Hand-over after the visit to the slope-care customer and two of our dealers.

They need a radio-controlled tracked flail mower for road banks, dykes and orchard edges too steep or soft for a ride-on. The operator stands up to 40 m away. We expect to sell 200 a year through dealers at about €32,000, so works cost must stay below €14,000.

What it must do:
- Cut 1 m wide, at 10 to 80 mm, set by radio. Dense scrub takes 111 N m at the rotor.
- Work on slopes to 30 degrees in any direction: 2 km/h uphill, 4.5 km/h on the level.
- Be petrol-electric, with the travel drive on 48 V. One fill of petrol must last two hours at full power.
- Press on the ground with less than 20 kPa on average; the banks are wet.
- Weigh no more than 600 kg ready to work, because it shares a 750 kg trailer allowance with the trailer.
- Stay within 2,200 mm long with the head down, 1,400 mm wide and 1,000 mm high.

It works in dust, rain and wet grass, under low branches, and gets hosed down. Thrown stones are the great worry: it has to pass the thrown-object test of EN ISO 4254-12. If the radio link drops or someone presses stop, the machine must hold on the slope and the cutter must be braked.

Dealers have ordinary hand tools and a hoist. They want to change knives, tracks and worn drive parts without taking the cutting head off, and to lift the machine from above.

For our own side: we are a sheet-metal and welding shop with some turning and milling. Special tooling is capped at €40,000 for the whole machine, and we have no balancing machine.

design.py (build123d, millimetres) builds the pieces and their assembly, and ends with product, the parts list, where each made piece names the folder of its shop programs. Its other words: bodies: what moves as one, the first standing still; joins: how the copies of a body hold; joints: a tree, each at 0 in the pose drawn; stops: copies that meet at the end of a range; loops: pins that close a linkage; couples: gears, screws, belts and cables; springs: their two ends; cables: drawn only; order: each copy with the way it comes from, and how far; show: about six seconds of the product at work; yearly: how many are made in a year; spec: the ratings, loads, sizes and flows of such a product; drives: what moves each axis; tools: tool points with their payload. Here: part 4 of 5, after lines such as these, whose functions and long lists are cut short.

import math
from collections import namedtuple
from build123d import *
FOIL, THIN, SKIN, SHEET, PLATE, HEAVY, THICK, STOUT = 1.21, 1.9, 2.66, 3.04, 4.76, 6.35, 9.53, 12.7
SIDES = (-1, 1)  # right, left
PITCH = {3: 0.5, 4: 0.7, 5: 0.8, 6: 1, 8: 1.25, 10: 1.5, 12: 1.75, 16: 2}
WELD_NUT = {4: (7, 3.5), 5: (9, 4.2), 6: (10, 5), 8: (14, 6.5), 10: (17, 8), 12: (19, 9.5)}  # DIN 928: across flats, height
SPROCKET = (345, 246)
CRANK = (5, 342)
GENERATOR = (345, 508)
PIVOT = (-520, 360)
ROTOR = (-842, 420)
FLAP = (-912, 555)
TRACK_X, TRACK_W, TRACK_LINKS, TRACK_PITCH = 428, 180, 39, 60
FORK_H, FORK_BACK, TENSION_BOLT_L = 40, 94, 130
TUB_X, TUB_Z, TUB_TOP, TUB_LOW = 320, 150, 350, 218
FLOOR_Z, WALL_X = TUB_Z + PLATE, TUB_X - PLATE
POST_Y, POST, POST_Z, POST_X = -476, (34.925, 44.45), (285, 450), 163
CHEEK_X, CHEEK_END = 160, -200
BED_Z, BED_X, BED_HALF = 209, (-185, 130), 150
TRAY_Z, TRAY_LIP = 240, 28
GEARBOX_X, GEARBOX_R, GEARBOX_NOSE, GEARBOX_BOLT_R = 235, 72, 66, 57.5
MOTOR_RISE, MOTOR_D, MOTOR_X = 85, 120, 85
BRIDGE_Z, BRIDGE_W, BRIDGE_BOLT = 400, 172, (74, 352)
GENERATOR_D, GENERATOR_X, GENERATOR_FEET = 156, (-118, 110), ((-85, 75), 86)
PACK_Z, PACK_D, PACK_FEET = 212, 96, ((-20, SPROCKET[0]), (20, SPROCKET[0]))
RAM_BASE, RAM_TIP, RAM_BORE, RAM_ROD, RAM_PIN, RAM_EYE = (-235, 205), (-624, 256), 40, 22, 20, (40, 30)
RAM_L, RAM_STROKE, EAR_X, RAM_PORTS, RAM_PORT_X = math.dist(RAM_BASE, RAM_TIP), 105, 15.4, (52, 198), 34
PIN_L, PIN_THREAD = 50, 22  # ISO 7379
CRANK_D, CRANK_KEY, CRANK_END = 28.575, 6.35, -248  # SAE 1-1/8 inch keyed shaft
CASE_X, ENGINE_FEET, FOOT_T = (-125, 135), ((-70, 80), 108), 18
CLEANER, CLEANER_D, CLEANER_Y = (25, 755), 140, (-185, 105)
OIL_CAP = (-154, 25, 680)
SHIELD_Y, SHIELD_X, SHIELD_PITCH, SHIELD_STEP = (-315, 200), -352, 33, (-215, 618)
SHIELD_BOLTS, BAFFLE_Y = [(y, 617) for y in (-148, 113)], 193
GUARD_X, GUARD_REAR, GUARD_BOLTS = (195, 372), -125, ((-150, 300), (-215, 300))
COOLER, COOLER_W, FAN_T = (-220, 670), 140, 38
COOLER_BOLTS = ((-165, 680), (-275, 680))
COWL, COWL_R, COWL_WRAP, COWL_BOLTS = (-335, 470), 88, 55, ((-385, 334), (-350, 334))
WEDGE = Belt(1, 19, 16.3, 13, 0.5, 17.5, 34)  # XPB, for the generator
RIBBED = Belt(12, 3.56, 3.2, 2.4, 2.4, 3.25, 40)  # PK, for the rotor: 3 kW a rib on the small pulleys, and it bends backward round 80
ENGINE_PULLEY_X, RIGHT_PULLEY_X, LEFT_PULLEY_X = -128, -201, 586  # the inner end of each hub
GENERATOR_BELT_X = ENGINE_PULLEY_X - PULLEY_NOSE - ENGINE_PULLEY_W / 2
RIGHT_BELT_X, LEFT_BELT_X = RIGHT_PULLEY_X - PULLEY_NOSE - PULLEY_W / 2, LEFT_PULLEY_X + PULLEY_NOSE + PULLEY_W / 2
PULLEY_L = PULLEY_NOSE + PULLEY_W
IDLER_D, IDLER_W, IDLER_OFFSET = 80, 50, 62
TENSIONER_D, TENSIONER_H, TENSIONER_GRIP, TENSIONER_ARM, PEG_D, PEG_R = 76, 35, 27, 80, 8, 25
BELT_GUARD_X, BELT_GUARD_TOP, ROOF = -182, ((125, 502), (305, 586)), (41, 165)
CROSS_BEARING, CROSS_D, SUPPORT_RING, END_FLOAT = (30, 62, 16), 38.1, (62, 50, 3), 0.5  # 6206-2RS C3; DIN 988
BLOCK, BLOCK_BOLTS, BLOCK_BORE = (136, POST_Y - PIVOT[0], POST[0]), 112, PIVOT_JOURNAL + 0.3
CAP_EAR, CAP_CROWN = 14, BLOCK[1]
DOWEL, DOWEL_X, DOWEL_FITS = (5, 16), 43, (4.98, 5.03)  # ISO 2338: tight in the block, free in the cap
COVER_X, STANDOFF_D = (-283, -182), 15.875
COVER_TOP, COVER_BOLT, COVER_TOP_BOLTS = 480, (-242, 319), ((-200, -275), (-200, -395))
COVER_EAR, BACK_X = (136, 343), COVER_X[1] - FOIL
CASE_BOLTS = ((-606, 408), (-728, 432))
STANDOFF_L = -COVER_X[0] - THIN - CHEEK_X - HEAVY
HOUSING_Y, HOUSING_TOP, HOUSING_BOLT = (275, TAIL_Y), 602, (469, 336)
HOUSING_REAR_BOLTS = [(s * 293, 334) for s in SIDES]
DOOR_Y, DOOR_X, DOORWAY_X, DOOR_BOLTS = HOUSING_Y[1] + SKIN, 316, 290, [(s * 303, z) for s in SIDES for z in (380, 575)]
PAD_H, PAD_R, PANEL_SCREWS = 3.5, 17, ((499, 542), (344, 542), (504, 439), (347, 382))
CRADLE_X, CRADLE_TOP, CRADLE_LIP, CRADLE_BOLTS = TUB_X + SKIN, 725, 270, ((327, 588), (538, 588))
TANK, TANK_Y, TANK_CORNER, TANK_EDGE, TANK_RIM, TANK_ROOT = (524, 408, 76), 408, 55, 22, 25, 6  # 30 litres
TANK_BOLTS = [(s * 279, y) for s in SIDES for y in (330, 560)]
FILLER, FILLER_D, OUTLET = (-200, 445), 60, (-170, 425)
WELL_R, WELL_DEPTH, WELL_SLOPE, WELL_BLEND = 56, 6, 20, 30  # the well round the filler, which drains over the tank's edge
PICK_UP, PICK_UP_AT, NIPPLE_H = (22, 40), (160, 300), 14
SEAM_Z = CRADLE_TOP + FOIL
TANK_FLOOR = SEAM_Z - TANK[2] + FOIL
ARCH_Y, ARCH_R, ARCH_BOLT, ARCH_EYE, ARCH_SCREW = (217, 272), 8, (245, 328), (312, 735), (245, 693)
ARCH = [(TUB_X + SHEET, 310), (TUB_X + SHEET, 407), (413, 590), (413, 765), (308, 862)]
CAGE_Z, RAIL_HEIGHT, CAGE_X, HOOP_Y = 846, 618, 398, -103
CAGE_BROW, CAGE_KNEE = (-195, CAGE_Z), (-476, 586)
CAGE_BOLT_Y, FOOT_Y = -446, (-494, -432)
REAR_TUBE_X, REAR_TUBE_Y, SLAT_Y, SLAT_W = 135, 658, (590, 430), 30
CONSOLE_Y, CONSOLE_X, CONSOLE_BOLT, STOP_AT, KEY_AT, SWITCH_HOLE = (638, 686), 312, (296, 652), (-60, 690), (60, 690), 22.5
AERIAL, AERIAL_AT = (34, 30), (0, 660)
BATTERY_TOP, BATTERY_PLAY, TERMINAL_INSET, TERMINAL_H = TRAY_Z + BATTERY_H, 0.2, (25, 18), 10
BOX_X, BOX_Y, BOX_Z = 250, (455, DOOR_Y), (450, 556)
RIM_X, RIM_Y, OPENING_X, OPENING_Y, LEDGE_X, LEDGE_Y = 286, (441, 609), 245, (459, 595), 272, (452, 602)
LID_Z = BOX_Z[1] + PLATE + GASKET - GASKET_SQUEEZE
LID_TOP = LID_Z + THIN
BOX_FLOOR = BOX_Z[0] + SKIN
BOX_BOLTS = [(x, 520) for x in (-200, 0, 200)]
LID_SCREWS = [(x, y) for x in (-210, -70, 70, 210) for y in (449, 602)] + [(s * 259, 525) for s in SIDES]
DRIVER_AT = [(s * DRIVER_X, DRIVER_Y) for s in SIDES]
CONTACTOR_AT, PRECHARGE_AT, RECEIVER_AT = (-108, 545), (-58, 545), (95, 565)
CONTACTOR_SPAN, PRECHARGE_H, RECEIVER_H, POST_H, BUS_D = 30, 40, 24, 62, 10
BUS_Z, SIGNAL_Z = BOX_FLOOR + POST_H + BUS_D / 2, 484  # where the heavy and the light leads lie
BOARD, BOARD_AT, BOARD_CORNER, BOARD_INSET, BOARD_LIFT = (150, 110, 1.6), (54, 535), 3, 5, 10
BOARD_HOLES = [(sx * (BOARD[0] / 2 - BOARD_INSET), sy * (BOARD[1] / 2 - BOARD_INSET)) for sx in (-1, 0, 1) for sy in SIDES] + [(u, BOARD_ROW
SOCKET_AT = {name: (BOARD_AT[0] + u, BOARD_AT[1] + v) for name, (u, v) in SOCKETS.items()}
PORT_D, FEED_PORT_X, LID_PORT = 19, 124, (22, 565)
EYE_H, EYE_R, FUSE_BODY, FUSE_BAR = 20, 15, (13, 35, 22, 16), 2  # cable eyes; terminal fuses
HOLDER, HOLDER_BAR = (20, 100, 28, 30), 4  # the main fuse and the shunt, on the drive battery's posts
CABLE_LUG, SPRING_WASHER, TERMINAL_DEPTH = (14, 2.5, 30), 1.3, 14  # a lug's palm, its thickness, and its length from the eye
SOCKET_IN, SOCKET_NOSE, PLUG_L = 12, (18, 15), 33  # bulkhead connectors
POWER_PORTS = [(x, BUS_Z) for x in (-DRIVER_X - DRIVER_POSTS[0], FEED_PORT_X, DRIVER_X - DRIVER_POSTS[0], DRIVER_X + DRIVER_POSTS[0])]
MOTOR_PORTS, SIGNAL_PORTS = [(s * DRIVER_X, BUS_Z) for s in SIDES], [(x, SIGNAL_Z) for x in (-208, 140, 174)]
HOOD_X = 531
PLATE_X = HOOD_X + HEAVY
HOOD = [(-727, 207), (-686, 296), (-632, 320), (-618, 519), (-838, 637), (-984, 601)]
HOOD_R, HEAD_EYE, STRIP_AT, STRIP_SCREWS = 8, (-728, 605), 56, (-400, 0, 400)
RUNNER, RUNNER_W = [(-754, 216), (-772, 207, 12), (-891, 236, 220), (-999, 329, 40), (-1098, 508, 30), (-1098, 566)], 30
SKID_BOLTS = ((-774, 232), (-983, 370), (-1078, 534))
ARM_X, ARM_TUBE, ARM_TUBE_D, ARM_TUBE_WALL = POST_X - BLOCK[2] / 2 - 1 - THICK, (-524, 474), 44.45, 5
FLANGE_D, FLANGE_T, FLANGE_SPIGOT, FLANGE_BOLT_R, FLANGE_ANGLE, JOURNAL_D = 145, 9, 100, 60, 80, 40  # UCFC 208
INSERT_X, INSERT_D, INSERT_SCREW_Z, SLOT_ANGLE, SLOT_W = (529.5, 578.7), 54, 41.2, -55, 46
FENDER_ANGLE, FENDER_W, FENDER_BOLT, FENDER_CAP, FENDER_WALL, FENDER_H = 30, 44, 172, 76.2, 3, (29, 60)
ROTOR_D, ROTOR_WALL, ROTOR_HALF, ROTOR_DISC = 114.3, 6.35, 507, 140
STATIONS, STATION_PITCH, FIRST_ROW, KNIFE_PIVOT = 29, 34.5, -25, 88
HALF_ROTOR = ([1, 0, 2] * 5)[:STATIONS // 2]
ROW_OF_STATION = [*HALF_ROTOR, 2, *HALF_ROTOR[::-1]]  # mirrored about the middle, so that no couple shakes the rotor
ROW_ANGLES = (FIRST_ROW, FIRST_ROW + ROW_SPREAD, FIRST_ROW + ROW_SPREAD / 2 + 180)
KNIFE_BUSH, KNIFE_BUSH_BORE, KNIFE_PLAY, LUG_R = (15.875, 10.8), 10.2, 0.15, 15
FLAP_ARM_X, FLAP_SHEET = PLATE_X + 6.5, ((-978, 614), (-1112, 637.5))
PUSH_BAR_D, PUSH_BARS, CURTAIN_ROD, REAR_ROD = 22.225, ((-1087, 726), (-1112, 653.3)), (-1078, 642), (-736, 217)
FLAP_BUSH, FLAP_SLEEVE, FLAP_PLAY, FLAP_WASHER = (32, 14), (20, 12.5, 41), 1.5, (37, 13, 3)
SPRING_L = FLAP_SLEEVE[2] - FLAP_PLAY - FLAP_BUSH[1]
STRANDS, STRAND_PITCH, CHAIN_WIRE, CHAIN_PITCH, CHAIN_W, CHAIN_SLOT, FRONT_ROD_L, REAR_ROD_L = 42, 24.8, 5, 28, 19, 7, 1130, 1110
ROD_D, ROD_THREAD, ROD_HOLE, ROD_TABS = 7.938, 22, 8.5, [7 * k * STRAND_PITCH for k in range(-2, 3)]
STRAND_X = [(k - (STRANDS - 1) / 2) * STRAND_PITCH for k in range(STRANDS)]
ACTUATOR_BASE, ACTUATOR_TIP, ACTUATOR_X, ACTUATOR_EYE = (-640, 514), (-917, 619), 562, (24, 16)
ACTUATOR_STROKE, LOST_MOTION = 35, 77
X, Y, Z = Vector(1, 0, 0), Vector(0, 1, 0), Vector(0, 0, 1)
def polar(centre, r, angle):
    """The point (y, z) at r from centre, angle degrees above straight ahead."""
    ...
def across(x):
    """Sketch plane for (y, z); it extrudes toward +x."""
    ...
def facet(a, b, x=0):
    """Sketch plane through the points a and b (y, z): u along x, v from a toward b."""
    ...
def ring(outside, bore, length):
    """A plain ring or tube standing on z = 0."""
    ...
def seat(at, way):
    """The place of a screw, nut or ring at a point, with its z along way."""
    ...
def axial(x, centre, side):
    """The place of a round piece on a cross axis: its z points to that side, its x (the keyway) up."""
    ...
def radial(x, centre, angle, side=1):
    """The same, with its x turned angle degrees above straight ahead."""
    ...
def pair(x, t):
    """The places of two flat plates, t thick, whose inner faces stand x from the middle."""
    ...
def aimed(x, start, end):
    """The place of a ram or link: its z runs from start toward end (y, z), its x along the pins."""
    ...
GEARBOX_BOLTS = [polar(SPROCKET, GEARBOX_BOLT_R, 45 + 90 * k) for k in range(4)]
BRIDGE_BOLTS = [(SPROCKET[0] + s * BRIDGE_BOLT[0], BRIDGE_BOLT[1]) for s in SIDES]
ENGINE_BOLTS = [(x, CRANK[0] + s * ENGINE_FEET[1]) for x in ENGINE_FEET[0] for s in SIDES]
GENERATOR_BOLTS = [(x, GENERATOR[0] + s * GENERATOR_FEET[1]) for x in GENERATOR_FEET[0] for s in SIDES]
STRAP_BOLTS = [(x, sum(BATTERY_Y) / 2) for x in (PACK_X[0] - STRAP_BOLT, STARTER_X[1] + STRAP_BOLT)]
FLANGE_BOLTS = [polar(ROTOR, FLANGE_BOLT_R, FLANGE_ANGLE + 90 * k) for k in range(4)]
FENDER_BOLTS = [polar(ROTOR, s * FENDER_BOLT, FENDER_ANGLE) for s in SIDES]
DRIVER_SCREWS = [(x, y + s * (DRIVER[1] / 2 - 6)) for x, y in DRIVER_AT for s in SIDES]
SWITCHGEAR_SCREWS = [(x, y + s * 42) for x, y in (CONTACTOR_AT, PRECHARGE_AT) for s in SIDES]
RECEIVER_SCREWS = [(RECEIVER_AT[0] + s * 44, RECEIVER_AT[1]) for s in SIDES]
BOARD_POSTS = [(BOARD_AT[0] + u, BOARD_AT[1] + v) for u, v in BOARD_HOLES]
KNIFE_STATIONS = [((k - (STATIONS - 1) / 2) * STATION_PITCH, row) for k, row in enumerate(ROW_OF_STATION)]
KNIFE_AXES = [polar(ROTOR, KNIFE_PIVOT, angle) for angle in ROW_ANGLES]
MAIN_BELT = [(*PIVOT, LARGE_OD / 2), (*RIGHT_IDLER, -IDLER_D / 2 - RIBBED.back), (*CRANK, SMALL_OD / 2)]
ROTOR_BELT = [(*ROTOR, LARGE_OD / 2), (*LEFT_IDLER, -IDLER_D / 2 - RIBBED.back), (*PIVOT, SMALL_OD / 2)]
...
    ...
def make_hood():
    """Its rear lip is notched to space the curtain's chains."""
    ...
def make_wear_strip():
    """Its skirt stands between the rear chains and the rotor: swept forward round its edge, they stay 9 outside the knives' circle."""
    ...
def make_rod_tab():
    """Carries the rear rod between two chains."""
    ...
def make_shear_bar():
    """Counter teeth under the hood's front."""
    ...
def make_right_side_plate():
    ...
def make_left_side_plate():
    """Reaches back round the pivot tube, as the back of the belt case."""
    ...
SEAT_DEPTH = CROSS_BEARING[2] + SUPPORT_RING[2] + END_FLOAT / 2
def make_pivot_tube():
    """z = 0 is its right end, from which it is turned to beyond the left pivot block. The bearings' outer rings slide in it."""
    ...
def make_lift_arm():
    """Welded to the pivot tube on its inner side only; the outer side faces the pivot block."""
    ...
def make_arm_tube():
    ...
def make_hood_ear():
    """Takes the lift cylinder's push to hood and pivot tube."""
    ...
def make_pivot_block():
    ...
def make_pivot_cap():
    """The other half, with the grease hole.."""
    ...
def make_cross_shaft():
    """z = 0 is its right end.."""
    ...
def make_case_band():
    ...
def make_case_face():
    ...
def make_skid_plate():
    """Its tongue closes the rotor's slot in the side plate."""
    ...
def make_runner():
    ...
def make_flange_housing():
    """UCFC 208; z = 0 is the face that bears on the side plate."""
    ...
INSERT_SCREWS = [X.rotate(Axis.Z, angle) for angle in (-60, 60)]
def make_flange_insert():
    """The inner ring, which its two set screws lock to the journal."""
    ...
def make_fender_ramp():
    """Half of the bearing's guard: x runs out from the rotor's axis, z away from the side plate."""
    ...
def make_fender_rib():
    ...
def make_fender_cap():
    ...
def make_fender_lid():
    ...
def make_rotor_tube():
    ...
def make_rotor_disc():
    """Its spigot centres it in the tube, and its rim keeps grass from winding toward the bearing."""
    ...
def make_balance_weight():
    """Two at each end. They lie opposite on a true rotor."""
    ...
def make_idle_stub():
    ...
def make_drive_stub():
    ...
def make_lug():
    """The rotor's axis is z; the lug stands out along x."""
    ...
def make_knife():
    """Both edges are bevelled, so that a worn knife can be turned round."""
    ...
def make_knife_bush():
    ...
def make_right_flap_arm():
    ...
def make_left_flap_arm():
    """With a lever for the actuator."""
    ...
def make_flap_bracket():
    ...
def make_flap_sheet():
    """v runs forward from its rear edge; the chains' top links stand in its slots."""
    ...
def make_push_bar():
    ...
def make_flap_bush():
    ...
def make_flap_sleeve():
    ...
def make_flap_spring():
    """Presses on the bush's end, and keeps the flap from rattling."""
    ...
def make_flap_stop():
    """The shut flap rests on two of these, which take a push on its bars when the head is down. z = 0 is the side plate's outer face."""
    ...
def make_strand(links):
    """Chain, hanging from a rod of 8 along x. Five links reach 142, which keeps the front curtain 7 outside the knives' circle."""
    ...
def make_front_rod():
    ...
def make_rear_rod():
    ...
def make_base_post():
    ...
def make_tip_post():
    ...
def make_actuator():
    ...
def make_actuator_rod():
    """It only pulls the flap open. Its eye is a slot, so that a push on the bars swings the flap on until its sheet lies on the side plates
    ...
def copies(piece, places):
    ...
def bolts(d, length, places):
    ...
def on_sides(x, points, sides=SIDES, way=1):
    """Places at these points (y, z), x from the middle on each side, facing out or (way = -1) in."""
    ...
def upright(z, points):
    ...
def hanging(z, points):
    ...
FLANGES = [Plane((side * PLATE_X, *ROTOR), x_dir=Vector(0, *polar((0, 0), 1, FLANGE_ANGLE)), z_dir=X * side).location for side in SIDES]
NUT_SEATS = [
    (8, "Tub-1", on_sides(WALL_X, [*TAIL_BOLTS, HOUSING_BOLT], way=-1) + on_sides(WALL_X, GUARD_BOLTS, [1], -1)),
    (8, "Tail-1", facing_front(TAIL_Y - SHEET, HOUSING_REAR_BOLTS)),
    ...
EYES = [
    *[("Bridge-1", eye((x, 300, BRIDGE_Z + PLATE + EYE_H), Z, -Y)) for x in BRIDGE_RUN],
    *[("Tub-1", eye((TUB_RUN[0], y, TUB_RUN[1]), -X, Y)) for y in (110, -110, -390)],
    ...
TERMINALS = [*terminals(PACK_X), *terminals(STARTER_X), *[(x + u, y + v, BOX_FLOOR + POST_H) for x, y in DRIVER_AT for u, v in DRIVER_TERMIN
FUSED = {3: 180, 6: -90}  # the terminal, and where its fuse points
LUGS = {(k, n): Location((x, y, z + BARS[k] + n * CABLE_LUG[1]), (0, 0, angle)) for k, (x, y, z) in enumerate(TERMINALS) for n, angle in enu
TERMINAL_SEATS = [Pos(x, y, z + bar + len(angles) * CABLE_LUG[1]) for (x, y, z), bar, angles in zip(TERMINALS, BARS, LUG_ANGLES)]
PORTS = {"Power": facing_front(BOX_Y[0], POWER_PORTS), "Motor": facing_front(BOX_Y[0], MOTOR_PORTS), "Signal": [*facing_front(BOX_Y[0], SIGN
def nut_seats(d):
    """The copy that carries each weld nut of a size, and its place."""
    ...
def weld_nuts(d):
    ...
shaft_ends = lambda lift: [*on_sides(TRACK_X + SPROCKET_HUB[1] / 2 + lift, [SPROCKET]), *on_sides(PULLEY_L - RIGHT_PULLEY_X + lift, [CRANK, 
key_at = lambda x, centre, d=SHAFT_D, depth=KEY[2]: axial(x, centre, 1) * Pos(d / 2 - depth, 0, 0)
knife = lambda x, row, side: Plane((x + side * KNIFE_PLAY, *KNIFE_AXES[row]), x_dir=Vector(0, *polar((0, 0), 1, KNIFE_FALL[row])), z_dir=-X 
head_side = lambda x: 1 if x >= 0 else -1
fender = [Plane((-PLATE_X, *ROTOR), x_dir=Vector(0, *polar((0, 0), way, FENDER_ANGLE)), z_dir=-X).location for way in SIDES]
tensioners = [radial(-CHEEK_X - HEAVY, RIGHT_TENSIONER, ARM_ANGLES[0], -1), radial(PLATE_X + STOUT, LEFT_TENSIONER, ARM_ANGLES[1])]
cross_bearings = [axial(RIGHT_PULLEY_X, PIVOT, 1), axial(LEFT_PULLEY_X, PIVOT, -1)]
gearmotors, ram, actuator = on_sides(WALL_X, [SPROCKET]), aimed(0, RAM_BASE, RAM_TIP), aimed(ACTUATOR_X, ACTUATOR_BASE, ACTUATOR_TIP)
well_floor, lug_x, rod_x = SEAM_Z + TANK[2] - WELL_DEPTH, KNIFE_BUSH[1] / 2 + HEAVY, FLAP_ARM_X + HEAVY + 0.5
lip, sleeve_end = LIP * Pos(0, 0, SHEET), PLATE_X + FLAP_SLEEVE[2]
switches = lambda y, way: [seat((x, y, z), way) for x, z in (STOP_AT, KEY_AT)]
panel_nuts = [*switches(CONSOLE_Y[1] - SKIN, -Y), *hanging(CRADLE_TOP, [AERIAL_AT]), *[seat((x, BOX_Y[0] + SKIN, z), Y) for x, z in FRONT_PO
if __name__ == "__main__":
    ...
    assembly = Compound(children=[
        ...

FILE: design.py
        *bolts(10, 20, on_sides(TUB_X, GEARBOX_BOLTS)),  # Gearbox bolt
        *copies(make_key(), [*[key_at(side * TRACK_X, SPROCKET) for side in SIDES], key_at(RIGHT_PULLEY_X - PULLEY_L / 2, PIVOT), key_at(LEFT_PULLEY_X + PULLEY_L / 2, PIVOT), key_at(LEFT_PULLEY_X + PULLEY_L / 2, ROTOR)]),  # Key
        *copies(make_end_washer(), shaft_ends(0)),  # End washer
        *bolts(12, 25, shaft_ends(PLATE)),  # End bolt
        make_bridge(),  # Bridge-1
        *bolts(8, 20, on_sides(GEARBOX_X - PLATE, BRIDGE_BOLTS, way=-1)),  # Bridge bolt
        make_belt_guard(),  # Belt guard-1
        facet(*BELT_GUARD_TOP, BELT_GUARD_X + SHEET).location * make_belt_roof(),  # Belt roof-1
        make_generator(),  # Generator-1
        axial(GENERATOR_X[0], GENERATOR, -1) * make_generator_rotor(),  # Generator rotor-1
        *bolts(8, 20, upright(BRIDGE_Z + PLATE + 8, GENERATOR_BOLTS)),  # Generator bolt
        make_power_pack(),  # Power pack-1

        *bolts(10, 20, [seat((*point, TUB_Z), -Z) for point in PACK_FEET]),  # Pack bolt
        ram * make_ram_barrel(),  # Lift cylinder-1
        ram * make_ram_rod(),  # Lift rod-1
        *copies(make_shoulder_screw(), on_sides(EAR_X + THICK, [RAM_BASE, RAM_TIP], [-1])),  # Cylinder pin
        *copies(make_nut(16), on_sides(PIN_L - EAR_X - THICK, [RAM_BASE, RAM_TIP], [1])),  # Cylinder nut
        make_crankcase(),  # Crankcase-1
        make_engine_top(),  # Engine top-1
        make_air_cleaner(),  # Air cleaner-1
        make_dipstick_tube(),  # Dipstick tube-1
        Pos(OIL_CAP) * make_oil_cap(),  # Oil cap-1
        seat((CLEANER[0], CLEANER_Y[0] + 76, CLEANER[1]), Y) * make_cleaner_band(),  # Cleaner band-1
        make_silencer(),  # Silencer-1
        axial(CASE_X[0], CRANK, -1) * make_crankshaft(),  # Crankshaft-1
        *bolts(10, 25, hanging(BED_Z - HEAVY, ENGINE_BOLTS)),  # Engine bolt
        key_at((ENGINE_PULLEY_X + CRANK_END) / 2, CRANK, CRANK_D, CRANK_KEY / 2) * make_key(CRANK_KEY, CRANK_KEY, 110),  # Crank key-1
        axial(ENGINE_PULLEY_X, CRANK, -1) * make_engine_pulley(),  # Engine pulley-1
        axial(CLUTCH_X, CRANK, -1) * make_clutch_pulley(),  # Clutch pulley-1
        axial(CLUTCH_X, CRANK, -1) * make_clutch_field(),  # Clutch field-1
        Pos(GENERATOR_BELT_X, 0, 0) * make_belt(GENERATOR_BELT, WEDGE),  # Generator belt-1
        Pos(RIGHT_BELT_X, 0, 0) * make_belt(MAIN_BELT, RIBBED),  # Main belt-1
        Pos(LEFT_BELT_X, 0, 0) * make_belt(ROTOR_BELT, RIBBED),  # Rotor belt-1
        *copies(make_tensioner(), tensioners),  # Tensioner
        *copies(make_idler_rim(), [place * Pos(TENSIONER_ARM, 0, IDLER_OFFSET) for place in tensioners]),  # Idler rim
        tensioners[1] * Pos(0, 0, -STOUT) * make_tensioner_pad(),  # Tensioner pad-1
        *bolts(12, 45, [place * Pos(0, 0, TENSIONER_GRIP) for place in tensioners]),  # Tensioner bolt
        make_cover_band(),  # Cover band-1
        make_cover_back(),  # Cover back-1
        make_pulley_hood(),  # Pulley hood-1
        axial(BACK_X, COVER_EAR, -1) * make_bolt(6, 12),  # Ear bolt-1
        make_cover_face(),  # Cover face-1
        axial(COVER_X[0], CRANK, -1) * make_cover_cap(),  # Cover cap-1
        *copies(make_cover_tab(), COVER_TABS),  # Cover tab
        *bolts(8, 16, [*on_sides(-COVER_X[0], [COVER_BOLT], [-1]), *on_sides(PLATE_X + STANDOFF_L + THIN, CASE_BOLTS, [1])]),  # Cover bolt
        *bolts(8, 16, upright(COVER_TOP, COVER_TOP_BOLTS)),  # Cover top bolt
        make_cowl(),  # Cowl-1
        *copies(make_cowl_end(), [Pos(-CHEEK_X, 0, 0), Pos(WALL_X - SHEET, 0, 0)]),  # Cowl end
        *bolts(6, 16, [*on_sides(CHEEK_X + HEAVY, COWL_BOLTS, [-1]), *on_sides(TUB_X, COWL_BOLTS, [1])]),  # Cowl bolt
        make_shield(),  # Shield-1
        make_shield_end(),  # Shield end-1
        make_shield_baffle(),  # Shield baffle-1
        *copies(make_shield_bolt(), on_sides(-SHIELD_X, SHIELD_BOLTS, [-1])),  # Shield bolt
        make_guard_screen(),  # Guard screen-1
        make_guard_side(),  # Guard side-1
        make_guard_leg(),  # Guard leg-1
        make_guard_handle(),  # Guard handle-1
        GUARD_STAY.location * make_guard_stay(),  # Guard stay-1
        *bolts(8, 16, on_sides(TUB_X + SHEET, GUARD_BOLTS, [1]) + on_sides(GUARD_X[0] - PLATE, [GUARD_STAY_BOLT], [1], -1)),  # Guard bolt
        make_oil_cooler(),  # Oil cooler-1
        axial(COOLER_X - 13, COOLER, -1) * make_cooler_fan(),  # Cooler fan-1
        *bolts(6, 12, on_sides(GUARD_X[1], COOLER_BOLTS, [1])),  # Cooler bolt
        make_right_housing(),  # Right housing-1
        make_left_housing(),  # Left housing-1
        *copies(make_box_ledge(), [place * Pos(0, 0, BOX_Z[1]) for place in pair(LEDGE_X, TUB_X - LEDGE_X)]),  # Box ledge
        make_rear_door(),  # Rear door-1
        *bolts(6, 12, [seat((x, DOOR_Y + SKIN, z), Y) for x, z in DOOR_BOLTS]),  # Door bolt
        *bolts(8, 16, on_sides(CRADLE_X, [HOUSING_BOLT]) + [seat((x, DOOR_Y, z), Y) for x, z in HOUSING_REAR_BOLTS]),  # Housing bolt
        across(-CRADLE_X).location * make_right_panel(),  # Right panel-1
        across(CRADLE_X).location * make_left_panel(),  # Left panel-1
        *copies(make_button_screw(5, 8), on_sides(CRADLE_X + FOIL, PANEL_SCREWS)),  # Panel screw
        make_right_cradle(),  # Right cradle-1
        make_left_cradle(),  # Left cradle-1
        *bolts(6, 12, on_sides(CRADLE_X + SHEET, CRADLE_BOLTS)),  # Cradle bolt
        Pos(0, TANK_Y, SEAM_Z) * make_tank_top(),  # Tank top-1
        Location((0, TANK_Y, SEAM_Z), (0, 180, 0)) * make_tank_bottom(),  # Tank bottom-1
        Pos(*FILLER, well_floor) * make_filler_neck(),  # Filler neck-1
        Pos(*FILLER, well_floor + WELL_DEPTH) * make_filler_cap(),  # Filler cap-1
        Location((*OUTLET, SEAM_Z - TANK[2]), (0, 180, 0)) * make_fuel_tap(),  # Fuel tap-1
        seat((*PICK_UP_AT, TANK_FLOOR + PICK_UP[0] / 2), X) * make_pick_up(),  # Fuel pick-up-1
        *bolts(6, 12, upright(SEAM_Z + FOIL, TANK_BOLTS)),  # Tank bolt
        make_arch_band(),  # Arch band-1
        *copies(make_arch_face(), [Pos(0, ARCH_Y[0], 0), Pos(0, ARCH_Y[1] - SHEET, 0)]),  # Arch face
        *copies(make_front_tube(), [Pos(side * POST_X, 0, 0) for side in SIDES]),  # Front tube
        Pos(0, 0, RAIL_HEIGHT) * make_right_rail(),  # Right rail-1
        Pos(0, 0, RAIL_HEIGHT) * make_left_rail(),  # Left rail-1
        *copies(make_hoop_side(), [Location((0, HOOP_Y, 0), (0, 0, 90 - 90 * side)) for side in SIDES]),  # Hoop side
        Pos(0, HOOP_Y, CAGE_Z) * make_hoop_middle(),  # Hoop middle-1
        *copies(make_rear_tube(), [Pos(side * REAR_TUBE_X, 0, 0) for side in SIDES]),  # Rear tube
        make_rear_rail(),  # Rear rail-1
        *copies(make_slat(), [Pos(0, y, CAGE_Z) for y in SLAT_Y]),  # Slat
        facet(tuple(RAIL_JOINT - DOWN_SLOPE * 4)[1:], CAGE_BROW).location * make_front_plate(),  # Front plate-1
        make_console(),  # Console-1
        *copies(make_cage_foot(), [Pos(side * POST_X, 0, POST_Z[1]) for side in SIDES]),  # Cage foot
        *bolts(10, 20, upright(POST_Z[1] + HEAVY, [(side * POST_X, CAGE_BOLT_Y) for side in SIDES])),  # Foot bolt
        *bolts(10, 16, on_sides(TUB_X + SHEET, [ARCH_BOLT])),  # Arch bolt
        *copies(make_button_screw(6, 12), on_sides(ARCH[2][0], [ARCH_SCREW])),  # Arch screw
        *bolts(6, 12, upright(CRADLE_TOP + SKIN, [(side * CONSOLE_BOLT[0], CONSOLE_BOLT[1]) for side in SIDES])),  # Console bolt
        Pos(0, sum(ARCH_Y) / 2, ARCH[4][1]) * make_beacon(),  # Beacon-1
        *copies(make_button_screw(5, 12), upright(ARCH[4][1] + 4, BEACON_SCREWS)),  # Beacon screw
        switches(CONSOLE_Y[1], Y)[0] * make_stop_button(),  # Stop button-1
        switches(CONSOLE_Y[1], Y)[1] * make_key_switch(),  # Key switch-1
        Pos(*AERIAL_AT, CRADLE_TOP + SKIN) * make_aerial(),  # Aerial-1
        *copies(make_switch_nut(), panel_nuts),  # Switch nut
        make_drive_battery(),  # Drive battery-1
        make_starter_battery(),  # Starter battery-1
        make_battery_strap(),  # Battery strap-1
        *bolts(6, 10, upright(TRAY_Z + THIN, STRAP_BOLTS)),  # Strap bolt
        make_control_box(),  # Control box-1
        *copies(make_box_end(), pair(BOX_X - SKIN, SKIN)),  # Box end
        Pos(0, 0, BOX_Z[1]) * make_box_rim(),  # Box rim-1
        Pos(0, 0, BOX_Z[1] + PLATE) * make_lid_gasket(),  # Lid gasket-1
        *bolts(6, 12, [seat((x, BOX_Y[1] + SKIN, z), Y) for x, z in BOX_BOLTS]),  # Box bolt
        Pos(0, 0, LID_Z) * make_box_lid(),  # Box lid-1
        *copies(make_button_screw(5, 10), upright(LID_TOP, LID_SCREWS)),  # Lid screw
        *copies(make_socket(), PORTS["Power"]),  # Power socket
        *copies(make_plug(), PORTS["Power"]),  # Power plug
        *copies(make_socket(), PORTS["Motor"]),  # Motor socket
        *copies(make_plug(), PORTS["Motor"]),  # Motor plug
        *copies(make_socket(), PORTS["Signal"]),  # Signal socket
        *copies(make_plug(), PORTS["Signal"]),  # Signal plug
        *copies(make_grommet(), [place for _, place in EYES]),  # Grommet
        *copies(make_cable_eye(), [place for _, place in EYES]),  # Cable eye
        *copies(make_terminal_fuse(), [Location(TERMINALS[k], (0, 0, angle)) for k, angle in FUSED.items()]),  # Terminal fuse
        *copies(make_cable_lug(), LUGS.values()),  # Cable lug
        *copies(make_terminal_screw(), TERMINAL_SEATS),  # Terminal screw
        *copies(make_terminal_cap(), [place * Pos(0, 0, SPRING_WASHER) for place in TERMINAL_SEATS[:4]]),  # Terminal cap
        *copies(make_motor_driver(), upright(BOX_FLOOR, DRIVER_AT)),  # Motor driver
        Pos(*CONTACTOR_AT, BOX_FLOOR) * make_contactor(),  # Contactor-1
        Pos(*PRECHARGE_AT, BOX_FLOOR) * make_precharge_unit(),  # Precharge unit-1
        Pos(TERMINALS[0]) * make_holder(),  # Charge shunt-1
        Location(TERMINALS[1], (0, 0, 180)) * make_holder(),  # Main fuse-1
        *copies(make_button_screw(5, 10), upright(BOX_FLOOR + 3, DRIVER_SCREWS + SWITCHGEAR_SCREWS)),  # Gear screw
        *copies(ring(4.2, 3, BOARD_LIFT), upright(BOX_Z[0], BOARD_POSTS)),  # Board post
        Pos(*BOARD_AT, BOX_Z[0] + BOARD_LIFT) * make_control_board(),  # Control board-1
        *copies(make_button_screw(3, 6), upright(BOX_Z[0] + BOARD_LIFT + BOARD[2], BOARD_POSTS)),  # Board screw
        Location((*RECEIVER_AT, LID_TOP), (0, 0, 90)) * make_receiver(),  # Receiver-1
        *copies(make_button_screw(4, 10), upright(LID_TOP + 3, RECEIVER_SCREWS)),  # Receiver screw
        make_hood(),  # Hood-1
        Pos(-PLATE_X, 0, 0) * make_right_side_plate(),  # Right side plate-1
        Pos(HOOD_X, 0, 0) * make_left_side_plate(),  # Left side plate-1
        (facet(HOOD[-1], HOOD[-2]) * Location((0, 14, -SHEET), (-90, 0, 0))) * make_shear_bar(),  # Shear bar-1
        lip * make_wear_strip(),  # Wear strip-1
        *copies(make_button_screw(6, 12), [lip * Pos(x, 0, SHEET) for x in STRIP_SCREWS]),  # Strip screw
        *copies(make_rod_tab(), [facet(HOOD[0], HOOD[1], x).location for x in ROD_TABS]),  # Rod tab
        axial(RIGHT_PULLEY_X, PIVOT, 1) * make_pivot_tube(),  # Pivot tube-1
        *copies(make_lift_arm(), pair(ARM_X, THICK)),  # Lift arm
        axial(-ARM_X - THICK - 4, ARM_TUBE, 1) * make_arm_tube(),  # Arm tube-1
        *copies(make_hood_ear(), pair(EAR_X, THICK)),  # Hood ear
        *copies(make_pivot_block(), [axial(side * POST_X, PIVOT, -1) for side in SIDES]),  # Pivot block
        *copies(make_pivot_cap(), [axial(side * POST_X, PIVOT, 1) for side in SIDES]),  # Pivot cap
        *copies(make_dowel(), [seat((side * POST_X, PIVOT[0] - DOWEL[1] / 2, PIVOT[1] + s * DOWEL_X), Y) for side in SIDES for s in SIDES]),  # Block dowel
        *copies(make_socket_screw(12, 75), [seat((side * POST_X, PIVOT[0] - CAP_EAR, PIVOT[1] + s * BLOCK_BOLTS / 2), -Y) for side in SIDES for s in SIDES]),  # Block screw
        *copies(make_grease_nipple(), [seat((side * POST_X, PIVOT[0] - CAP_CROWN, PIVOT[1]), -Y) for side in SIDES]),  # Grease nipple
        axial(RIGHT_PULLEY_X - PULLEY_L + 1, PIVOT, 1) * make_cross_shaft(),  # Cross shaft-1
        *copies(make_bearing_ring(CROSS_BEARING, False), cross_bearings),  # Cross bearing inner
        *copies(make_bearing_ring(CROSS_BEARING, True), cross_bearings),  # Cross bearing outer
        *copies(ring(*SUPPORT_RING), [place * Pos(0, 0, SEAT_DEPTH - SUPPORT_RING[2]) for place in cross_bearings]),  # Support ring
        *copies(make_large_pulley(), [axial(RIGHT_PULLEY_X, PIVOT, -1), axial(LEFT_PULLEY_X, ROTOR, 1)]),  # Large pulley
        axial(LEFT_PULLEY_X, PIVOT, 1) * make_small_pulley(),  # Small pulley-1
        make_case_band(),  # Case band-1
        make_case_face(),  # Case face-1
        *copies(make_skid_plate(), pair(PLATE_X, PLATE)),  # Skid plate
        *copies(make_runner(), pair(PLATE_X, RUNNER_W)),  # Runner
        *bolts(10, 20, on_sides(PLATE_X + PLATE, SKID_BOLTS)),  # Skid bolt
        *copies(make_flange_housing(), FLANGES),  # Rotor bearing
        *copies(make_flange_insert(), on_sides(INSERT_X[0], [ROTOR])),  # Rotor bearing ring
        *copies(make_set_screw(8, 8), [place * seat(Z * INSERT_SCREW_Z + way * (JOURNAL_D / 2 + 8), way) for place in on_sides(INSERT_X[0], [ROTOR]) for way in INSERT_SCREWS]),  # Ring screw
        *bolts(12, 25, on_sides(PLATE_X + FLANGE_T, FLANGE_BOLTS)),  # Flange bolt
        *copies(make_fender_ramp(), fender),  # Fender ramp
        *copies(make_fender_rib(), [place * Pos(0, y, 0) for place in fender for y in (-FENDER_W / 2, FENDER_W / 2 + SHEET)]),  # Fender rib
        fender[0] * Pos(0, 0, FENDER_H[0]) * make_fender_cap(),  # Fender cap-1
        fender[0] * Pos(0, 0, FENDER_H[1]) * make_fender_lid(),  # Fender lid-1
        *bolts(10, 18, on_sides(PLATE_X + SHEET, FENDER_BOLTS, [-1])),  # Fender bolt
        axial(-ROTOR_HALF, ROTOR, 1) * make_rotor_tube(),  # Rotor tube-1
        *copies(make_rotor_disc(), on_sides(ROTOR_HALF, [ROTOR])),  # Rotor disc
        axial(0, ROTOR, -1) * make_idle_stub(),  # Idle stub-1
        axial(0, ROTOR, 1) * make_drive_stub(),  # Drive stub-1
        *copies(make_balance_weight(), [radial(side * (ROTOR_HALF - THICK / 2), ROTOR, ROW_ANGLES[HALF_ROTOR[0]] + s * 90) for side in SIDES for s in SIDES]),  # Balance weight
        *copies(make_lug(), [radial(x + shift, ROTOR, ROW_ANGLES[row]) for x, row in KNIFE_STATIONS for shift in (-lug_x, lug_x - HEAVY)]),  # Lug
        *copies(make_knife(), [knife(x, row, side) for x, row in KNIFE_STATIONS for side in SIDES]),  # Knife
        *copies(make_knife_bush(), [axial(x - KNIFE_BUSH[1] / 2, KNIFE_AXES[row], 1) for x, row in KNIFE_STATIONS]),  # Knife bush
        *bolts(10, 35, [axial(x + head_side(x) * lug_x, KNIFE_AXES[row], head_side(x)) for x, row in KNIFE_STATIONS]),  # Knife bolt
        *copies(make_nut(10), [axial(x - head_side(x) * lug_x, KNIFE_AXES[row], -head_side(x)) for x, row in KNIFE_STATIONS]),  # Knife nut
        Pos(-FLAP_ARM_X - HEAVY, 0, 0) * make_right_flap_arm(),  # Right flap arm-1
        Pos(FLAP_ARM_X, 0, 0) * make_left_flap_arm(),  # Left flap arm-1
        make_flap_bracket(),  # Flap bracket-1
        facet(*FLAP_SHEET).location * make_flap_sheet(),  # Flap sheet-1
        *copies(make_push_bar(), [axial(-FLAP_ARM_X - HEAVY, centre, 1) for centre in PUSH_BARS]),  # Push bar
        *copies(make_flap_bush(), on_sides(PLATE_X + FLAP_PLAY, [FLAP])),  # Flap bush
        *copies(make_flap_sleeve(), on_sides(PLATE_X, [FLAP])),  # Flap sleeve
        *copies(make_flap_spring(), on_sides(sleeve_end - SPRING_L, [FLAP])),  # Flap spring
        *copies(ring(*FLAP_WASHER), on_sides(sleeve_end, [FLAP])),  # Flap washer
        *bolts(12, 60, on_sides(sleeve_end + FLAP_WASHER[2], [FLAP])),  # Flap bolt
        *copies(make_flap_stop(), on_sides(PLATE_X, [FLAP_STOP])),  # Flap stop
        axial(FRONT_ROD_L / 2, CURTAIN_ROD, 1) * make_front_rod(),  # Front rod-1
        axial(REAR_ROD_L / 2, REAR_ROD, 1) * make_rear_rod(),  # Rear rod-1
        *copies(make_nut(8), [*on_sides(rod_x, [CURTAIN_ROD]), *on_sides(PLATE_X + 0.5, [REAR_ROD])]),  # Rod nut
        *copies(make_strand(5), [Pos(x, *CURTAIN_ROD) for x in STRAND_X]),  # Front chain
        *copies(make_strand(3), [Pos(x, *REAR_ROD) for x in STRAND_X]),  # Rear chain
        axial(PLATE_X, ACTUATOR_BASE, 1) * make_base_post(),  # Base post-1
        axial(FLAP_ARM_X + HEAVY, ACTUATOR_TIP, 1) * make_tip_post(),  # Tip post-1
        *copies(make_e_clip(), on_sides(ACTUATOR_X + ACTUATOR_EYE[1] / 2 + 0.25, [ACTUATOR_BASE, ACTUATOR_TIP], [1])),  # Post clip
        actuator * make_actuator(),  # Flap actuator-1
        actuator * make_actuator_rod(),  # Actuator rod-1
        *weld_nuts(4),  # Weld nut M4
        *weld_nuts(5),  # Weld nut M5
        *weld_nuts(6),  # Weld nut M6
        *weld_nuts(8),  # Weld nut M8
        *weld_nuts(10),  # Weld nut M10
        *weld_nuts(12),  # Weld nut M12
    ])


# ---------------------------------------------------------------- product
DARK, GREY, LIGHT, PALE, BLACK, BRIGHT = "#4b4b4e paint", "#757576 paint", "#8f8f8c paint", "#a9a9a6 paint", "#1b1b1d paint", "zinc steel"
S235, S355, C45, DC01 = "mild steel S235", "structural steel S355", "steel C45", "steel DC01"
UP, DOWN, LEFT, RIGHT, AFT, FORE = [0, 0, 1], [0, 0, -1], [1, 0, 0], [-1, 0, 0], [0, 1, 0], [0, -1, 0]
OUT, IN = (RIGHT, LEFT), (LEFT, RIGHT)  # for the right and the left side
ENGINE = "V-twin petrol engine 999 cm3 25 kW with electric start, 12 V alternator, cyclone air cleaner and silencer"
GEARMOTOR = "brushless gear motor 48 V 1200 W from 3000 to 6000 rpm, 36:1, with Hall sensors, thermistor and spring brake"
GENSET = "generator 56 V 150 A with rectifier, pulley and a regulator that limits the charging current by a shunt"
CLUTCH = "electromagnetic clutch with brake 12 V 60 W 270 Nm"
RAM = f"hydraulic cylinder {RAM_BORE}/{RAM_ROD} x {RAM_STROKE}, 160 bar"
ACTUATOR = f"linear actuator 12 V 40 W 1500 N, holding 4500 N, stroke {ACTUATOR_STROKE}, with slotted eye and adjustable limit switches"
IDLER = f"automatic belt tensioner 35 N m, arm {TENSIONER_ARM}, with flat idler pulley {IDLER_D} x {IDLER_W} on ball bearings"
COOLER_SET = f"engine oil cooler {COOLER_W} x {COOLER_W} with fan 12 V 30 W and thermostat"
FLANGE = "flange bearing unit UCFC 208"
FILLER_SET = "weld-on filler neck with sealed bayonet cap, vented through a roll-over valve"
CONNECTORS = {"Power": "single-pole 150 A", "Motor": "3 x 80 A and 10 signal poles", "Signal": "12 poles of 10 A"}


def each(name, *span):
    """Copies 1 to n, or m to n."""
    first, last = span if len(span) == 2 else (1, *span)
    return [f"{name}-{k}" for k in range(first, last + 1)]


def half(name, count, side):
    """The right (0) or left (1) side's copies, count on each."""
    return each(name, side * count + 1, (side + 1) * count)


def made(material, finish, *names):
    return {name: {"folder": name.lower().replace(" ", "_"), "material": material, "finish": finish} for name in names}


def standard(size, *names):
    return {name: {"bought": size} for name in names}

def unit(name, finish, grams, material="steel", **more):
    return {"bought": name, "finish": finish, "material": material, "grams": grams, **more}


def tapped(d, way, depth, *mouths):
    return [{"male": False, "d": d, "pitch": PITCH[d], "from": list(at), "to": list(Vector(at) + Vector(way) * depth)} for at in mouths]


def welds(to, *copies):
    return [[copy, to, "weld"] for copy in copies]


def put(copies, way=None, travel=60, **more):
    step = {"put": [copies] if isinstance(copies, str) else copies, **more}
    return {**step, "from": list(way), "travel": travel} if way else step


def both(name, count, ways=OUT, travel=40):
    return [put(half(name, count, side), ways[side], travel) for side in (0, 1)]


def group(name, steps, way=None, travel=60, **more):
    return [{"group": name, "steps": steps}, put("@" + name, way, travel, **more)]


def carried(*hosts):
    """The weld nuts and cable eyes on these copies, each with the way that it stands off its face."""
    nuts = [(f"Weld nut M{d}-{k + 1}", place.z_axis.direction) for d in WELD_NUT for k, (host, place) in enumerate(nut_seats(d)) if host in hosts]
    return dict(nuts + [(f"Cable eye-{k + 1}", place.x_axis.direction) for k, (host, place) in enumerate(EYES) if host in hosts])


def fittings(host):
    """The steps that weld these on."""
    by_way = {}
    for copy, way in carried(host).items():
        by_way.setdefault(tuple(round(share, 6) + 0.0 for share in way), []).append(copy)
    return [put(names, way, 15) for way, names in by_way.items()]


def dressed(host, way=None, travel=60):
    """A piece that gets its weld nuts before it goes in."""
    return group(f"{host} with nuts", [put(host), *fittings(host)], way, travel)


def eye_grommets(*hosts):
    return [put(f"Grommet-{k + 1}", place.z_axis.direction, 10) for k, (host, place) in enumerate(EYES) if host in hosts]


def hinge(name, on, centre, x=0, axis=LEFT, **more):
    return {"name": name, "type": "hinge", "on": on, "moves": name, "at": [x, *centre], "axis": axis, **more}


def heading(angle):
    return [0, *polar((0, 0), 1, angle)]


def toward(a, b):
    return list((Vector(0, *b) - Vector(0, *a)).normalized())


WHEELS = [f"{side} {place} wheel" for side in ("right", "left") for place in ("rear", "middle", "front")]
SWITCH_THREAD = {"d": 22, "pitch": 1.5, "from": [0, 0, 0]}
PLUG_THREAD = {"d": SOCKET_NOSE[0], "pitch": 1, "from": [0, 0, 5], "to": [0, 0, SOCKET_NOSE[1]]}
RIGHT_STATIONS = STATIONS // 2
SIDE_PLATES = ("Right side plate-1", "Left side plate-1")
HOSTS = list(dict.fromkeys(host for _, host, _ in NUT_SEATS))


def wheel_steps(k):
    """Wheel k, from 1: discs, their rings and the bearings are pressed on from both ends."""
    steps = [put(f"Wheel hub-{k}"), put(f"Wheel disc-{2 * k - 1}", RIGHT, 30), put(f"Wheel disc-{2 * k}", LEFT, 30)]
    steps += [put(f"Disc ring-{2 * k - 1}", RIGHT, 10), put(f"Disc ring-{2 * k}", LEFT, 10), put(f"Axle-{k}", LEFT, 140)]
    return steps + [put([f"Wheel bearing inner-{n}", f"Wheel bearing outer-{n}"], way, 30) for n, way in ((2 * k - 1, RIGHT), (2 * k, LEFT))]


def track_frame_steps(side):
    n, out, inward = side + 1, OUT[side], IN[side]
    steps = [put(f"Track rail-{n}", DOWN, 100)]
    for k, tie in enumerate(("Rear tie", "Front tie")):
        steps += group(f"{tie} {n}", [put(f"Rail pad-{2 * side + k + 1}"), put(f"{tie}-{n}", out, 20), put(f"Track ski-{2 * side + k + 1}", DOWN, 20)], out, 20)
    steps += [put(half("Rail bolt", 8, side), out, 150), put(f"Tension nut-{n}", AFT, 20), put(f"Tension bolt-{n}", AFT, TENSION_BOLT_L)]
    for k in range(3 * side + 1, 3 * side + 4):
        ends = half("Axle shim", 2, side) if k % 3 == 0 else half("Axle collar", 2, k - 1 - side)
        fork = group(f"fork {n}", [put(f"Tension fork-{n}"), put(f"Fork back-{n}", AFT, 20)], AFT, 110) if k % 3 == 0 else []
        steps += group(f"wheel {k}", [*wheel_steps(k), put(ends[0], RIGHT, 20), put(ends[1], LEFT, 20), *fork], AFT if k % 3 == 1 else out, 150)
        steps += [put(f"Axle washer-{2 * k - 1}", inward, 10), put(f"Axle bolt-{2 * k - 1}", inward, 40)]
    outer = range(6 * side + 2, 6 * side + 5, 2)
    steps += [put(half("Tie shim", 2, side), UP, 10), put(f"Outer bar-{n}", out, 50), put([f"Axle washer-{k}" for k in outer], out, 10), put([f"Axle bolt-{k}" for k in outer], out, 40)]
    steps += [put(half("Tie bolt", 2, side), UP, 20), put(half("Tie bolt", 2, side + 2), DOWN, 20)]
    return steps + [put(f"Track-{n}", in_place="wound"), put(f"Axle washer-{6 * n}", out, 10), put(f"Axle bolt-{6 * n}", out, 40)]


def rotor_steps():
    rows = [[k for k, row in enumerate(ROW_OF_STATION) if row == r] for r in range(3)]
    frame = [put("Rotor tube-1"), put("Rotor disc-1", RIGHT, 20), put("Rotor disc-2", LEFT, 20), put("Idle stub-1", RIGHT, 50), put("Drive stub-1", LEFT, 50)]
    frame += [put([f"Lug-{2 * k + n}" for k in row for n in (1, 2)], heading(angle), 40) for row, angle in zip(rows, ROW_ANGLES)]
    frame += [put([f"Balance weight-{k + 1}", f"Balance weight-{k + 3}"], heading(ROW_ANGLES[HALF_ROTOR[0]] + s * 90), 30) for k, s in enumerate(SIDES)]
    steps = group("rotor shaft", frame)
    for k, row in enumerate(ROW_OF_STATION):
        steps += group(f"knife pair {k + 1}", [put(f"Knife bush-{k + 1}"), put(f"Knife-{2 * k + 1}", RIGHT, 15), put(f"Knife-{2 * k + 2}", LEFT, 15)], heading(ROW_ANGLES[row]), 70)
    for row, angle in zip(rows, ROW_ANGLES):
        outward = [0, *polar((0, 0), 120, angle)]
        for side, stations in ((-1, [k for k in row if k < RIGHT_STATIONS]), (1, [k for k in row if k >= RIGHT_STATIONS])):
            steps += [put([f"Knife bolt-{k + 1}" for k in stations], path=[[side * 36, 0, 0], outward]), put([f"Knife nut-{k + 1}" for k in stations], path=[[-side * 12, 0, 0], outward])]
    return steps


def head_steps():
    lip = facet(HOOD[0], HOOD[1])
    plates = [step for plate, way in zip(SIDE_PLATES, OUT) for step in dressed(plate, way, 40)]
    hood = [put("Hood-1"), *fittings("Hood-1"), put("Shear bar-1", DOWN, 40), put(each("Rod tab", len(ROD_TABS)), lip.z_dir, 20), *plates, *both("Flap stop", 1, travel=15), put([*each("Lift arm", 2), *each("Hood ear", 2)], AFT, 80),
            put("Pivot tube-1", LEFT, 800), put("Arm tube-1", LEFT, 310), put([*each("Standoff", 2, 3), "Base post-1", "Tensioner pad-1"], LEFT, 20)]
    fender = [put("Fender cap-1"), put("Fender lid-1", RIGHT, 10), put(each("Fender ramp", 2), RIGHT, 70), put(each("Fender rib", 4), RIGHT, 70)]
    flap = [put("Flap sheet-1"), put("Flap bracket-1", UP, 30), put("Right flap arm-1", RIGHT, 20), put("Left flap arm-1", LEFT, 20), put(each("Push bar", 2), LEFT, 1110), *both("Flap bush", 1), put("Tip post-1", LEFT, 20)]
    return [
        *group("hood", hood), *eye_grommets(*SIDE_PLATES),
        put("Wear strip-1", lip.z_dir, 20), put(each("Strip screw", 3), lip.z_dir, 20), *group("rotor", rotor_steps(), heading(SLOT_ANGLE), 400),
        *[put([f"Rotor bearing-{side + 1}", f"Rotor bearing ring-{side + 1}"], OUT[side], 110) for side in (0, 1)], *both("Flange bolt", 4),
        *[put(f"Ring screw-{2 * k + n + 1}", (0, -side * way.Y, way.X), 150) for k, side in enumerate(SIDES) for n, way in enumerate(INSERT_SCREWS)],
        put("Cross shaft-1", LEFT, 900), *both("Support ring", 1, travel=75), *[put([f"Cross bearing inner-{side + 1}", f"Cross bearing outer-{side + 1}"], OUT[side], 70) for side in (0, 1)],
        put(["Tensioner-2", "Idler rim-2"], LEFT, 60), put("Tensioner bolt-2", LEFT, 55), put(each("Key", 3, 5), UP, 10), put(["Small pulley-1", "Large pulley-2"], LEFT),
        put(each("End washer", 5, 6), LEFT, 10), put(each("End bolt", 5, 6), LEFT, 30), put("Rotor belt-1", in_place="wound"),
        *[step for side in (0, 1) for step in group(f"skid {side + 1}", [put(f"Skid plate-{side + 1}"), put(f"Runner-{side + 1}", heading(-50), 30)], OUT[side], 30)], *both("Skid bolt", 3),
        *group("belt case", [put("Case face-1"), put("Case band-1", RIGHT, 20)], LEFT, 130), put(each("Cover bolt", 2, 3), LEFT, 20),
        *group("fender", fender, RIGHT), put(each("Fender bolt", 2), RIGHT, 30),
        *group("flap", flap, UP, 150), *both("Flap sleeve", 1, travel=50), *both("Flap spring", 1), *both("Flap washer", 1), *both("Flap bolt", 1, travel=65),
        put(["Flap actuator-1", "Actuator rod-1"], LEFT, 30), put(each("Post clip", 2), DOWN, 12),
        put(each("Front chain", STRANDS), DOWN, 40), put("Front rod-1", LEFT, 1140), put(each("Rear chain", STRANDS), DOWN, 40), put("Rear rod-1", LEFT, 1140),
        put(["Rod nut-1", "Rod nut-3"], RIGHT, 20), put(["Rod nut-2", "Rod nut-4"], LEFT, 20)]


CHASSIS_STEPS = [
    put("Tub-1"), put("Nose-1", FORE, 20), put("Nose beam-1", FORE, 20), *dressed("Tail-1", AFT, 120), put(each("Cross beam", 2), DOWN, 20), *both("Beam plate", 2), put("Engine bed-1", UP, 220), put("Clutch stay-1", UP, 20),
    put(each("Base ear", 2), UP, 200), *dressed("Battery tray-1", UP, 130), *dressed("Right cheek-1", UP, 220), put("Left cheek-1", UP, 220), put(each("Pivot post", 2), FORE, 20), put("Standoff-1", RIGHT, 20),
    *fittings("Tub-1")]
CAGE_STEPS = [
    put("Hoop middle-1"), *both("Front tube", 1), put(each("Cage foot", 2), DOWN, 20), put("Guard stay-1", -GUARD_STAY.y_dir, 30), put("Right rail-1", RIGHT, 40), put("Left rail-1", LEFT, 40),
    put(each("Hoop side", 2), AFT, 340), put("Front plate-1", heading(48), 30), *group("arch", [put("Arch band-1"), *fittings("Arch band-1"), put("Arch face-1", FORE, 20), put("Arch face-2", AFT, 20)], AFT, 20),
    put(each("Rear tube", 2), AFT, 20), put(each("Slat", 2), UP, 30), put("Console-1", DOWN, 20), put("Rear rail-1", AFT, 20)]
FRONT_SOCKETS = [*each("Power socket", len(POWER_PORTS)), *each("Motor socket", len(MOTOR_PORTS)), *each("Signal socket", len(SIGNAL_PORTS))]


def lug_steps(chosen, **way):
    """The lugs on these terminals, layer by layer."""
    layers = [[f"Cable lug-{count + 1}" for count, (k, n) in enumerate(LUGS) if k in chosen and n == layer] for layer in range(3)]
    return [put(names, **way) for names in layers if names]


BOX_STEPS = [
    put("Control box-1"), *fittings("Control box-1"), *both("Box end", 1, travel=10), put("Box rim-1", UP, 20), put(each("Board post", len(BOARD_HOLES)), DOWN, 15),
    put(FRONT_SOCKETS, FORE, 20), put(each("Switch nut", 4, len(FRONT_SOCKETS) + 3), path=[[0, 14, 0], [0, 0, 110]]),
    put([*each("Motor driver", 2), "Contactor-1", "Precharge unit-1", "Control board-1"], UP, 120), put([*each("Gear screw", 8), *each("Board screw", len(BOARD_HOLES))], UP, 20),
    put("Terminal fuse-2", UP, 20), *lug_steps(range(4, 8), way=UP), put(each("Terminal screw", 5, 8), UP, 20), put("Lid gasket-1", UP, 20),
    *group("lid", [put("Box lid-1"), *fittings("Box lid-1"), put(f"Signal socket-{len(SIGNAL_PORTS) + 1}", UP, 20), put(f"Switch nut-{len(FRONT_SOCKETS) + 4}", DOWN, 15)], UP, 30),
    put(each("Lid screw", len(LID_SCREWS)), UP, 20), put("Receiver-1", UP, 20), put(each("Receiver screw", 2), UP, 20), put("Rear door-1", AFT, 20), put(each("Box bolt", 3), AFT, 20)]
COVER_PATH, FROM_BEHIND = [[-240, 0, 0], [0, 30, 0], [0, 0, 680]], [[0, 0, 30], [0, 250, 0]]
TO_FILLER = [[0, 0, 20], [FILLER[0] - PICK_UP_AT[0] - PICK_UP[1] / 2, FILLER[1] - PICK_UP_AT[1], 0], [0, 0, 200]]
TANK_STEPS = [put("Tank top-1"), put("Tank bottom-1", DOWN, 20), put("Fuel tap-1", DOWN, 20), put("Fuel pick-up-1", path=TO_FILLER), put(["Filler neck-1", "Filler cap-1"], UP, 20)]
GUARD_STEPS = [put("Guard leg-1"), put("Guard screen-1", RIGHT, 20), *dressed("Guard side-1", RIGHT, 20), put("Guard handle-1", UP, 20)]
HEAD_COPIES = [
    "Hood-1", *SIDE_PLATES, *carried("Hood-1", *SIDE_PLATES), *eye_grommets(*SIDE_PLATES)[0]["put"], "Shear bar-1", "Pivot tube-1", *each("Lift arm", 2), "Arm tube-1", *each("Hood ear", 2), *each("Cross bearing outer", 2), *each("Standoff", 2, 3),
    "Case band-1", "Case face-1", *each("Cover bolt", 2, 3), *each("Skid plate", 2), *each("Runner", 2), *each("Skid bolt", 6), *each("Rotor bearing", 2), *each("Flange bolt", 8), *each("Fender ramp", 2),
    *each("Fender rib", 4), "Fender cap-1", "Fender lid-1", *each("Fender bolt", 2), *each("Flap sleeve", 2), *each("Flap bolt", 2), *each("Flap washer", 2), "Wear strip-1", *each("Strip screw", 3), "Base post-1", "Post clip-1",
    "Rotor belt-1", "Tensioner-2", "Tensioner pad-1", "Tensioner bolt-2", "Cylinder pin-2", "Cylinder nut-2", *each("Support ring", 2), *each("Rod tab", len(ROD_TABS)), *each("Flap stop", 2), *each("Flap spring", 2)]


def cable(d, *corners, finish="black rubber"):
    """A lead or hose along straights, bent to a little over three diameters; a corner that isn't on the frame names its body last."""
    points, bodies = [Vector(*p[:3]) for p in corners], [p[3] if len(p) > 3 else "frame" for p in corners]
    ways = [(b - a).normalized() for a, b in zip(points, points[1:])]
    through = [(bodies[0], points[0], ways[0])]
    for body, point, before, after in zip(bodies[1:], points[1:], ways, ways[1:]):
        reach = 3.2 * d * math.tan(math.radians(before.get_angle(after)) / 2)
        through += [(body, point - before * reach, before), (body, point + after * reach, after)]
    through.append((bodies[-1], points[-1], ways[-1]))
    return {"d": d, "finish": finish, "through": [[body, list(point), list(way)] for body, point, way in through]}


def from_board(socket, rise, shift=0):
    """A lead's way up out of its plug on the board."""
    x, y = SOCKET_AT[socket]
    return (x + shift, y, BOX_Z[0] + BOARD_LIFT + BOARD[2]), (x + shift, y, rise)


def to_port(socket, port, shift=0):
    """From the board to a signal connector in the box's front wall."""
    x = SIGNAL_PORTS[port][0]
    return *from_board(socket, SIGNAL_Z, shift), (x, INNER_Y + 20, SIGNAL_Z), (x, INNER_Y, SIGNAL_Z)


def from_plug(port, y):
    """Out of a plug on the box's front wall, and forward to y."""
    x, z = port
    return (x, BOX_Y[0] - PLUG_L, z), (x, y, z)


def from_lug(terminal, layer, run):
    """Out of a lug's barrel, and straight on."""
    return [tuple((LUGS[terminal, layer] * Pos(CABLE_LUG[2] + ahead, 0, BUS_D / 2)).position) for ahead in (0, run)]


def ram_port(k, x=RAM_PORT_X):
    return *(aimed(0, RAM_BASE, RAM_TIP) * Pos(x, 0, RAM_PORTS[k])).position, "lift cylinder"


RED, ORANGE = "red rubber", "orange rubber"
INNER_Y, LUG_Z, FUSED_Z = BOX_Y[0] + SOCKET_IN, BATTERY_TOP + TERMINAL_H + BUS_D / 2, BATTERY_TOP + TERMINAL_H + FUSE_BODY[3] / 2
POST_ROW_Y, HOLDER_Y, SHUNT_END = TERMINALS[0][1], TERMINALS[0][1] - HOLDER[2] / 2, TERMINALS[0][0] + HOLDER[1]
CONTACTOR_IN, CONTACTOR_OUT = [(CONTACTOR_AT[0], CONTACTOR_AT[1] + s * CONTACTOR_SPAN / 2, BUS_Z) for s in SIDES]
FUSED_X, STARTER_Y, VALVE_Y = TERMINALS[3][0] - sum(FUSE_BODY[:2]) / 2, CRANK[0] + 170, SPROCKET[0] - 48
ACTUATOR_PLUG = *(aimed(ACTUATOR_X, ACTUATOR_BASE, ACTUATOR_TIP) * Pos(36, 0, 15)).position, "flap actuator"

# Rails: 48 V from the generator (56 V, 150 A) and the drive battery, on 25 mm2. Both leads are fused on the battery's plus post: the generator's with 175 A, the box's with 125 A.
#        The shunt on its minus post lets the generator's regulator hold the charge to 20 A and end it at 80%, which leaves room for 200 m of braked descent at up to 45 A;
#        12 V from the starter battery, which the engine's alternator charges (20 A), through a 20 A terminal fuse and the board's 10 A fuse; the key switch feeds the board's logic and the stop circuit;
#        5 V, 0.2 A, from the board's regulator for its microcontroller.
# Contactor: the precharge unit fills the drivers' capacitors through 47 ohms, and only then closes it; its auxiliary contact tells the board if it has welded.
# Track motors: a driver each (80 A peak) on one hybrid cable with phases, Hall sensors, thermistor and brake; a signal lead from the board gives speed, direction and enable.
# Lift: the power pack (15 A) hangs on the left driver's posts, behind a 20 A terminal fuse; the board switches the two coils of its reversing contactor, and the relay of its float valve.
# Clutch (5 A) and flap actuator (4 A): a relay and two changeover relays on the board, all behind its master relay. The board senses both rails, and won't start the engine if a contact has welded.
# Precharge unit and beacon: a low-side switch each. The receiver's aerial stands outside, on the console.
# Engine loom: start relay, ignition relay, throttle servo and oil switch; the engine feeds the cooler's fan. The starter has its own pair of leads. Leads run through the cable eyes, or are tied to them.
# Stop circuit: the stop button and the receiver's safety relay lie in series in the feed of contactor, master relay, lift coils and ignition relay. When either opens, the contactor drops,
#        the spring brakes fall in, the clutch brakes the rotor and the ignition is cut.
CABLES = [
    # outside the box
    cable(BUS_D, (-25, 396, 458), (-25, 440, LUG_Z), (-25, HOLDER_Y, LUG_Z), finish=RED),
    cable(BUS_D, (-100, 394, 458), (-100, 435, LUG_Z), (-100, POST_ROW_Y - 4, LUG_Z), (SHUNT_END, POST_ROW_Y - 4, LUG_Z)),
    cable(4, (-72, 394, 458), (-72, 446, 436), (SHUNT_END - 10, 446, 436), (SHUNT_END - 10, HOLDER_Y, 436)),
    cable(BUS_D, *from_plug(POWER_PORTS[1], 388), (FEED_PORT_X, 388, LUG_Z), (5, 425, LUG_Z), (5, HOLDER_Y, LUG_Z), finish=RED),
    cable(BUS_D, *from_plug(POWER_PORTS[0], 388), (POWER_PORTS[0][0], 388, LUG_Z), (SHUNT_END - 65, HOLDER_Y, LUG_Z)),
    cable(BUS_D, *from_lug(2, 1, 24), (-70, 517, LUG_Z), (-105, POST_ROW_Y + 8, LUG_Z), (SHUNT_END, POST_ROW_Y + 8, LUG_Z)),
    *[cable(13, *from_plug(port, SPROCKET[0]), (port[0], SPROCKET[0], SPROCKET[1] + MOTOR_RISE + MOTOR_D / 2), finish=ORANGE) for port in MOTOR_PORTS],
    *[cable(6, *from_plug(port, 240), (port[0], 240, PACK_Z), (end, 270, PACK_Z), (end, SPROCKET[0] - PACK_D / 2 + 6, PACK_Z), finish=colour) for port, end, colour in zip(POWER_PORTS[2:], (150, 172), (RED, "black rubber"))],
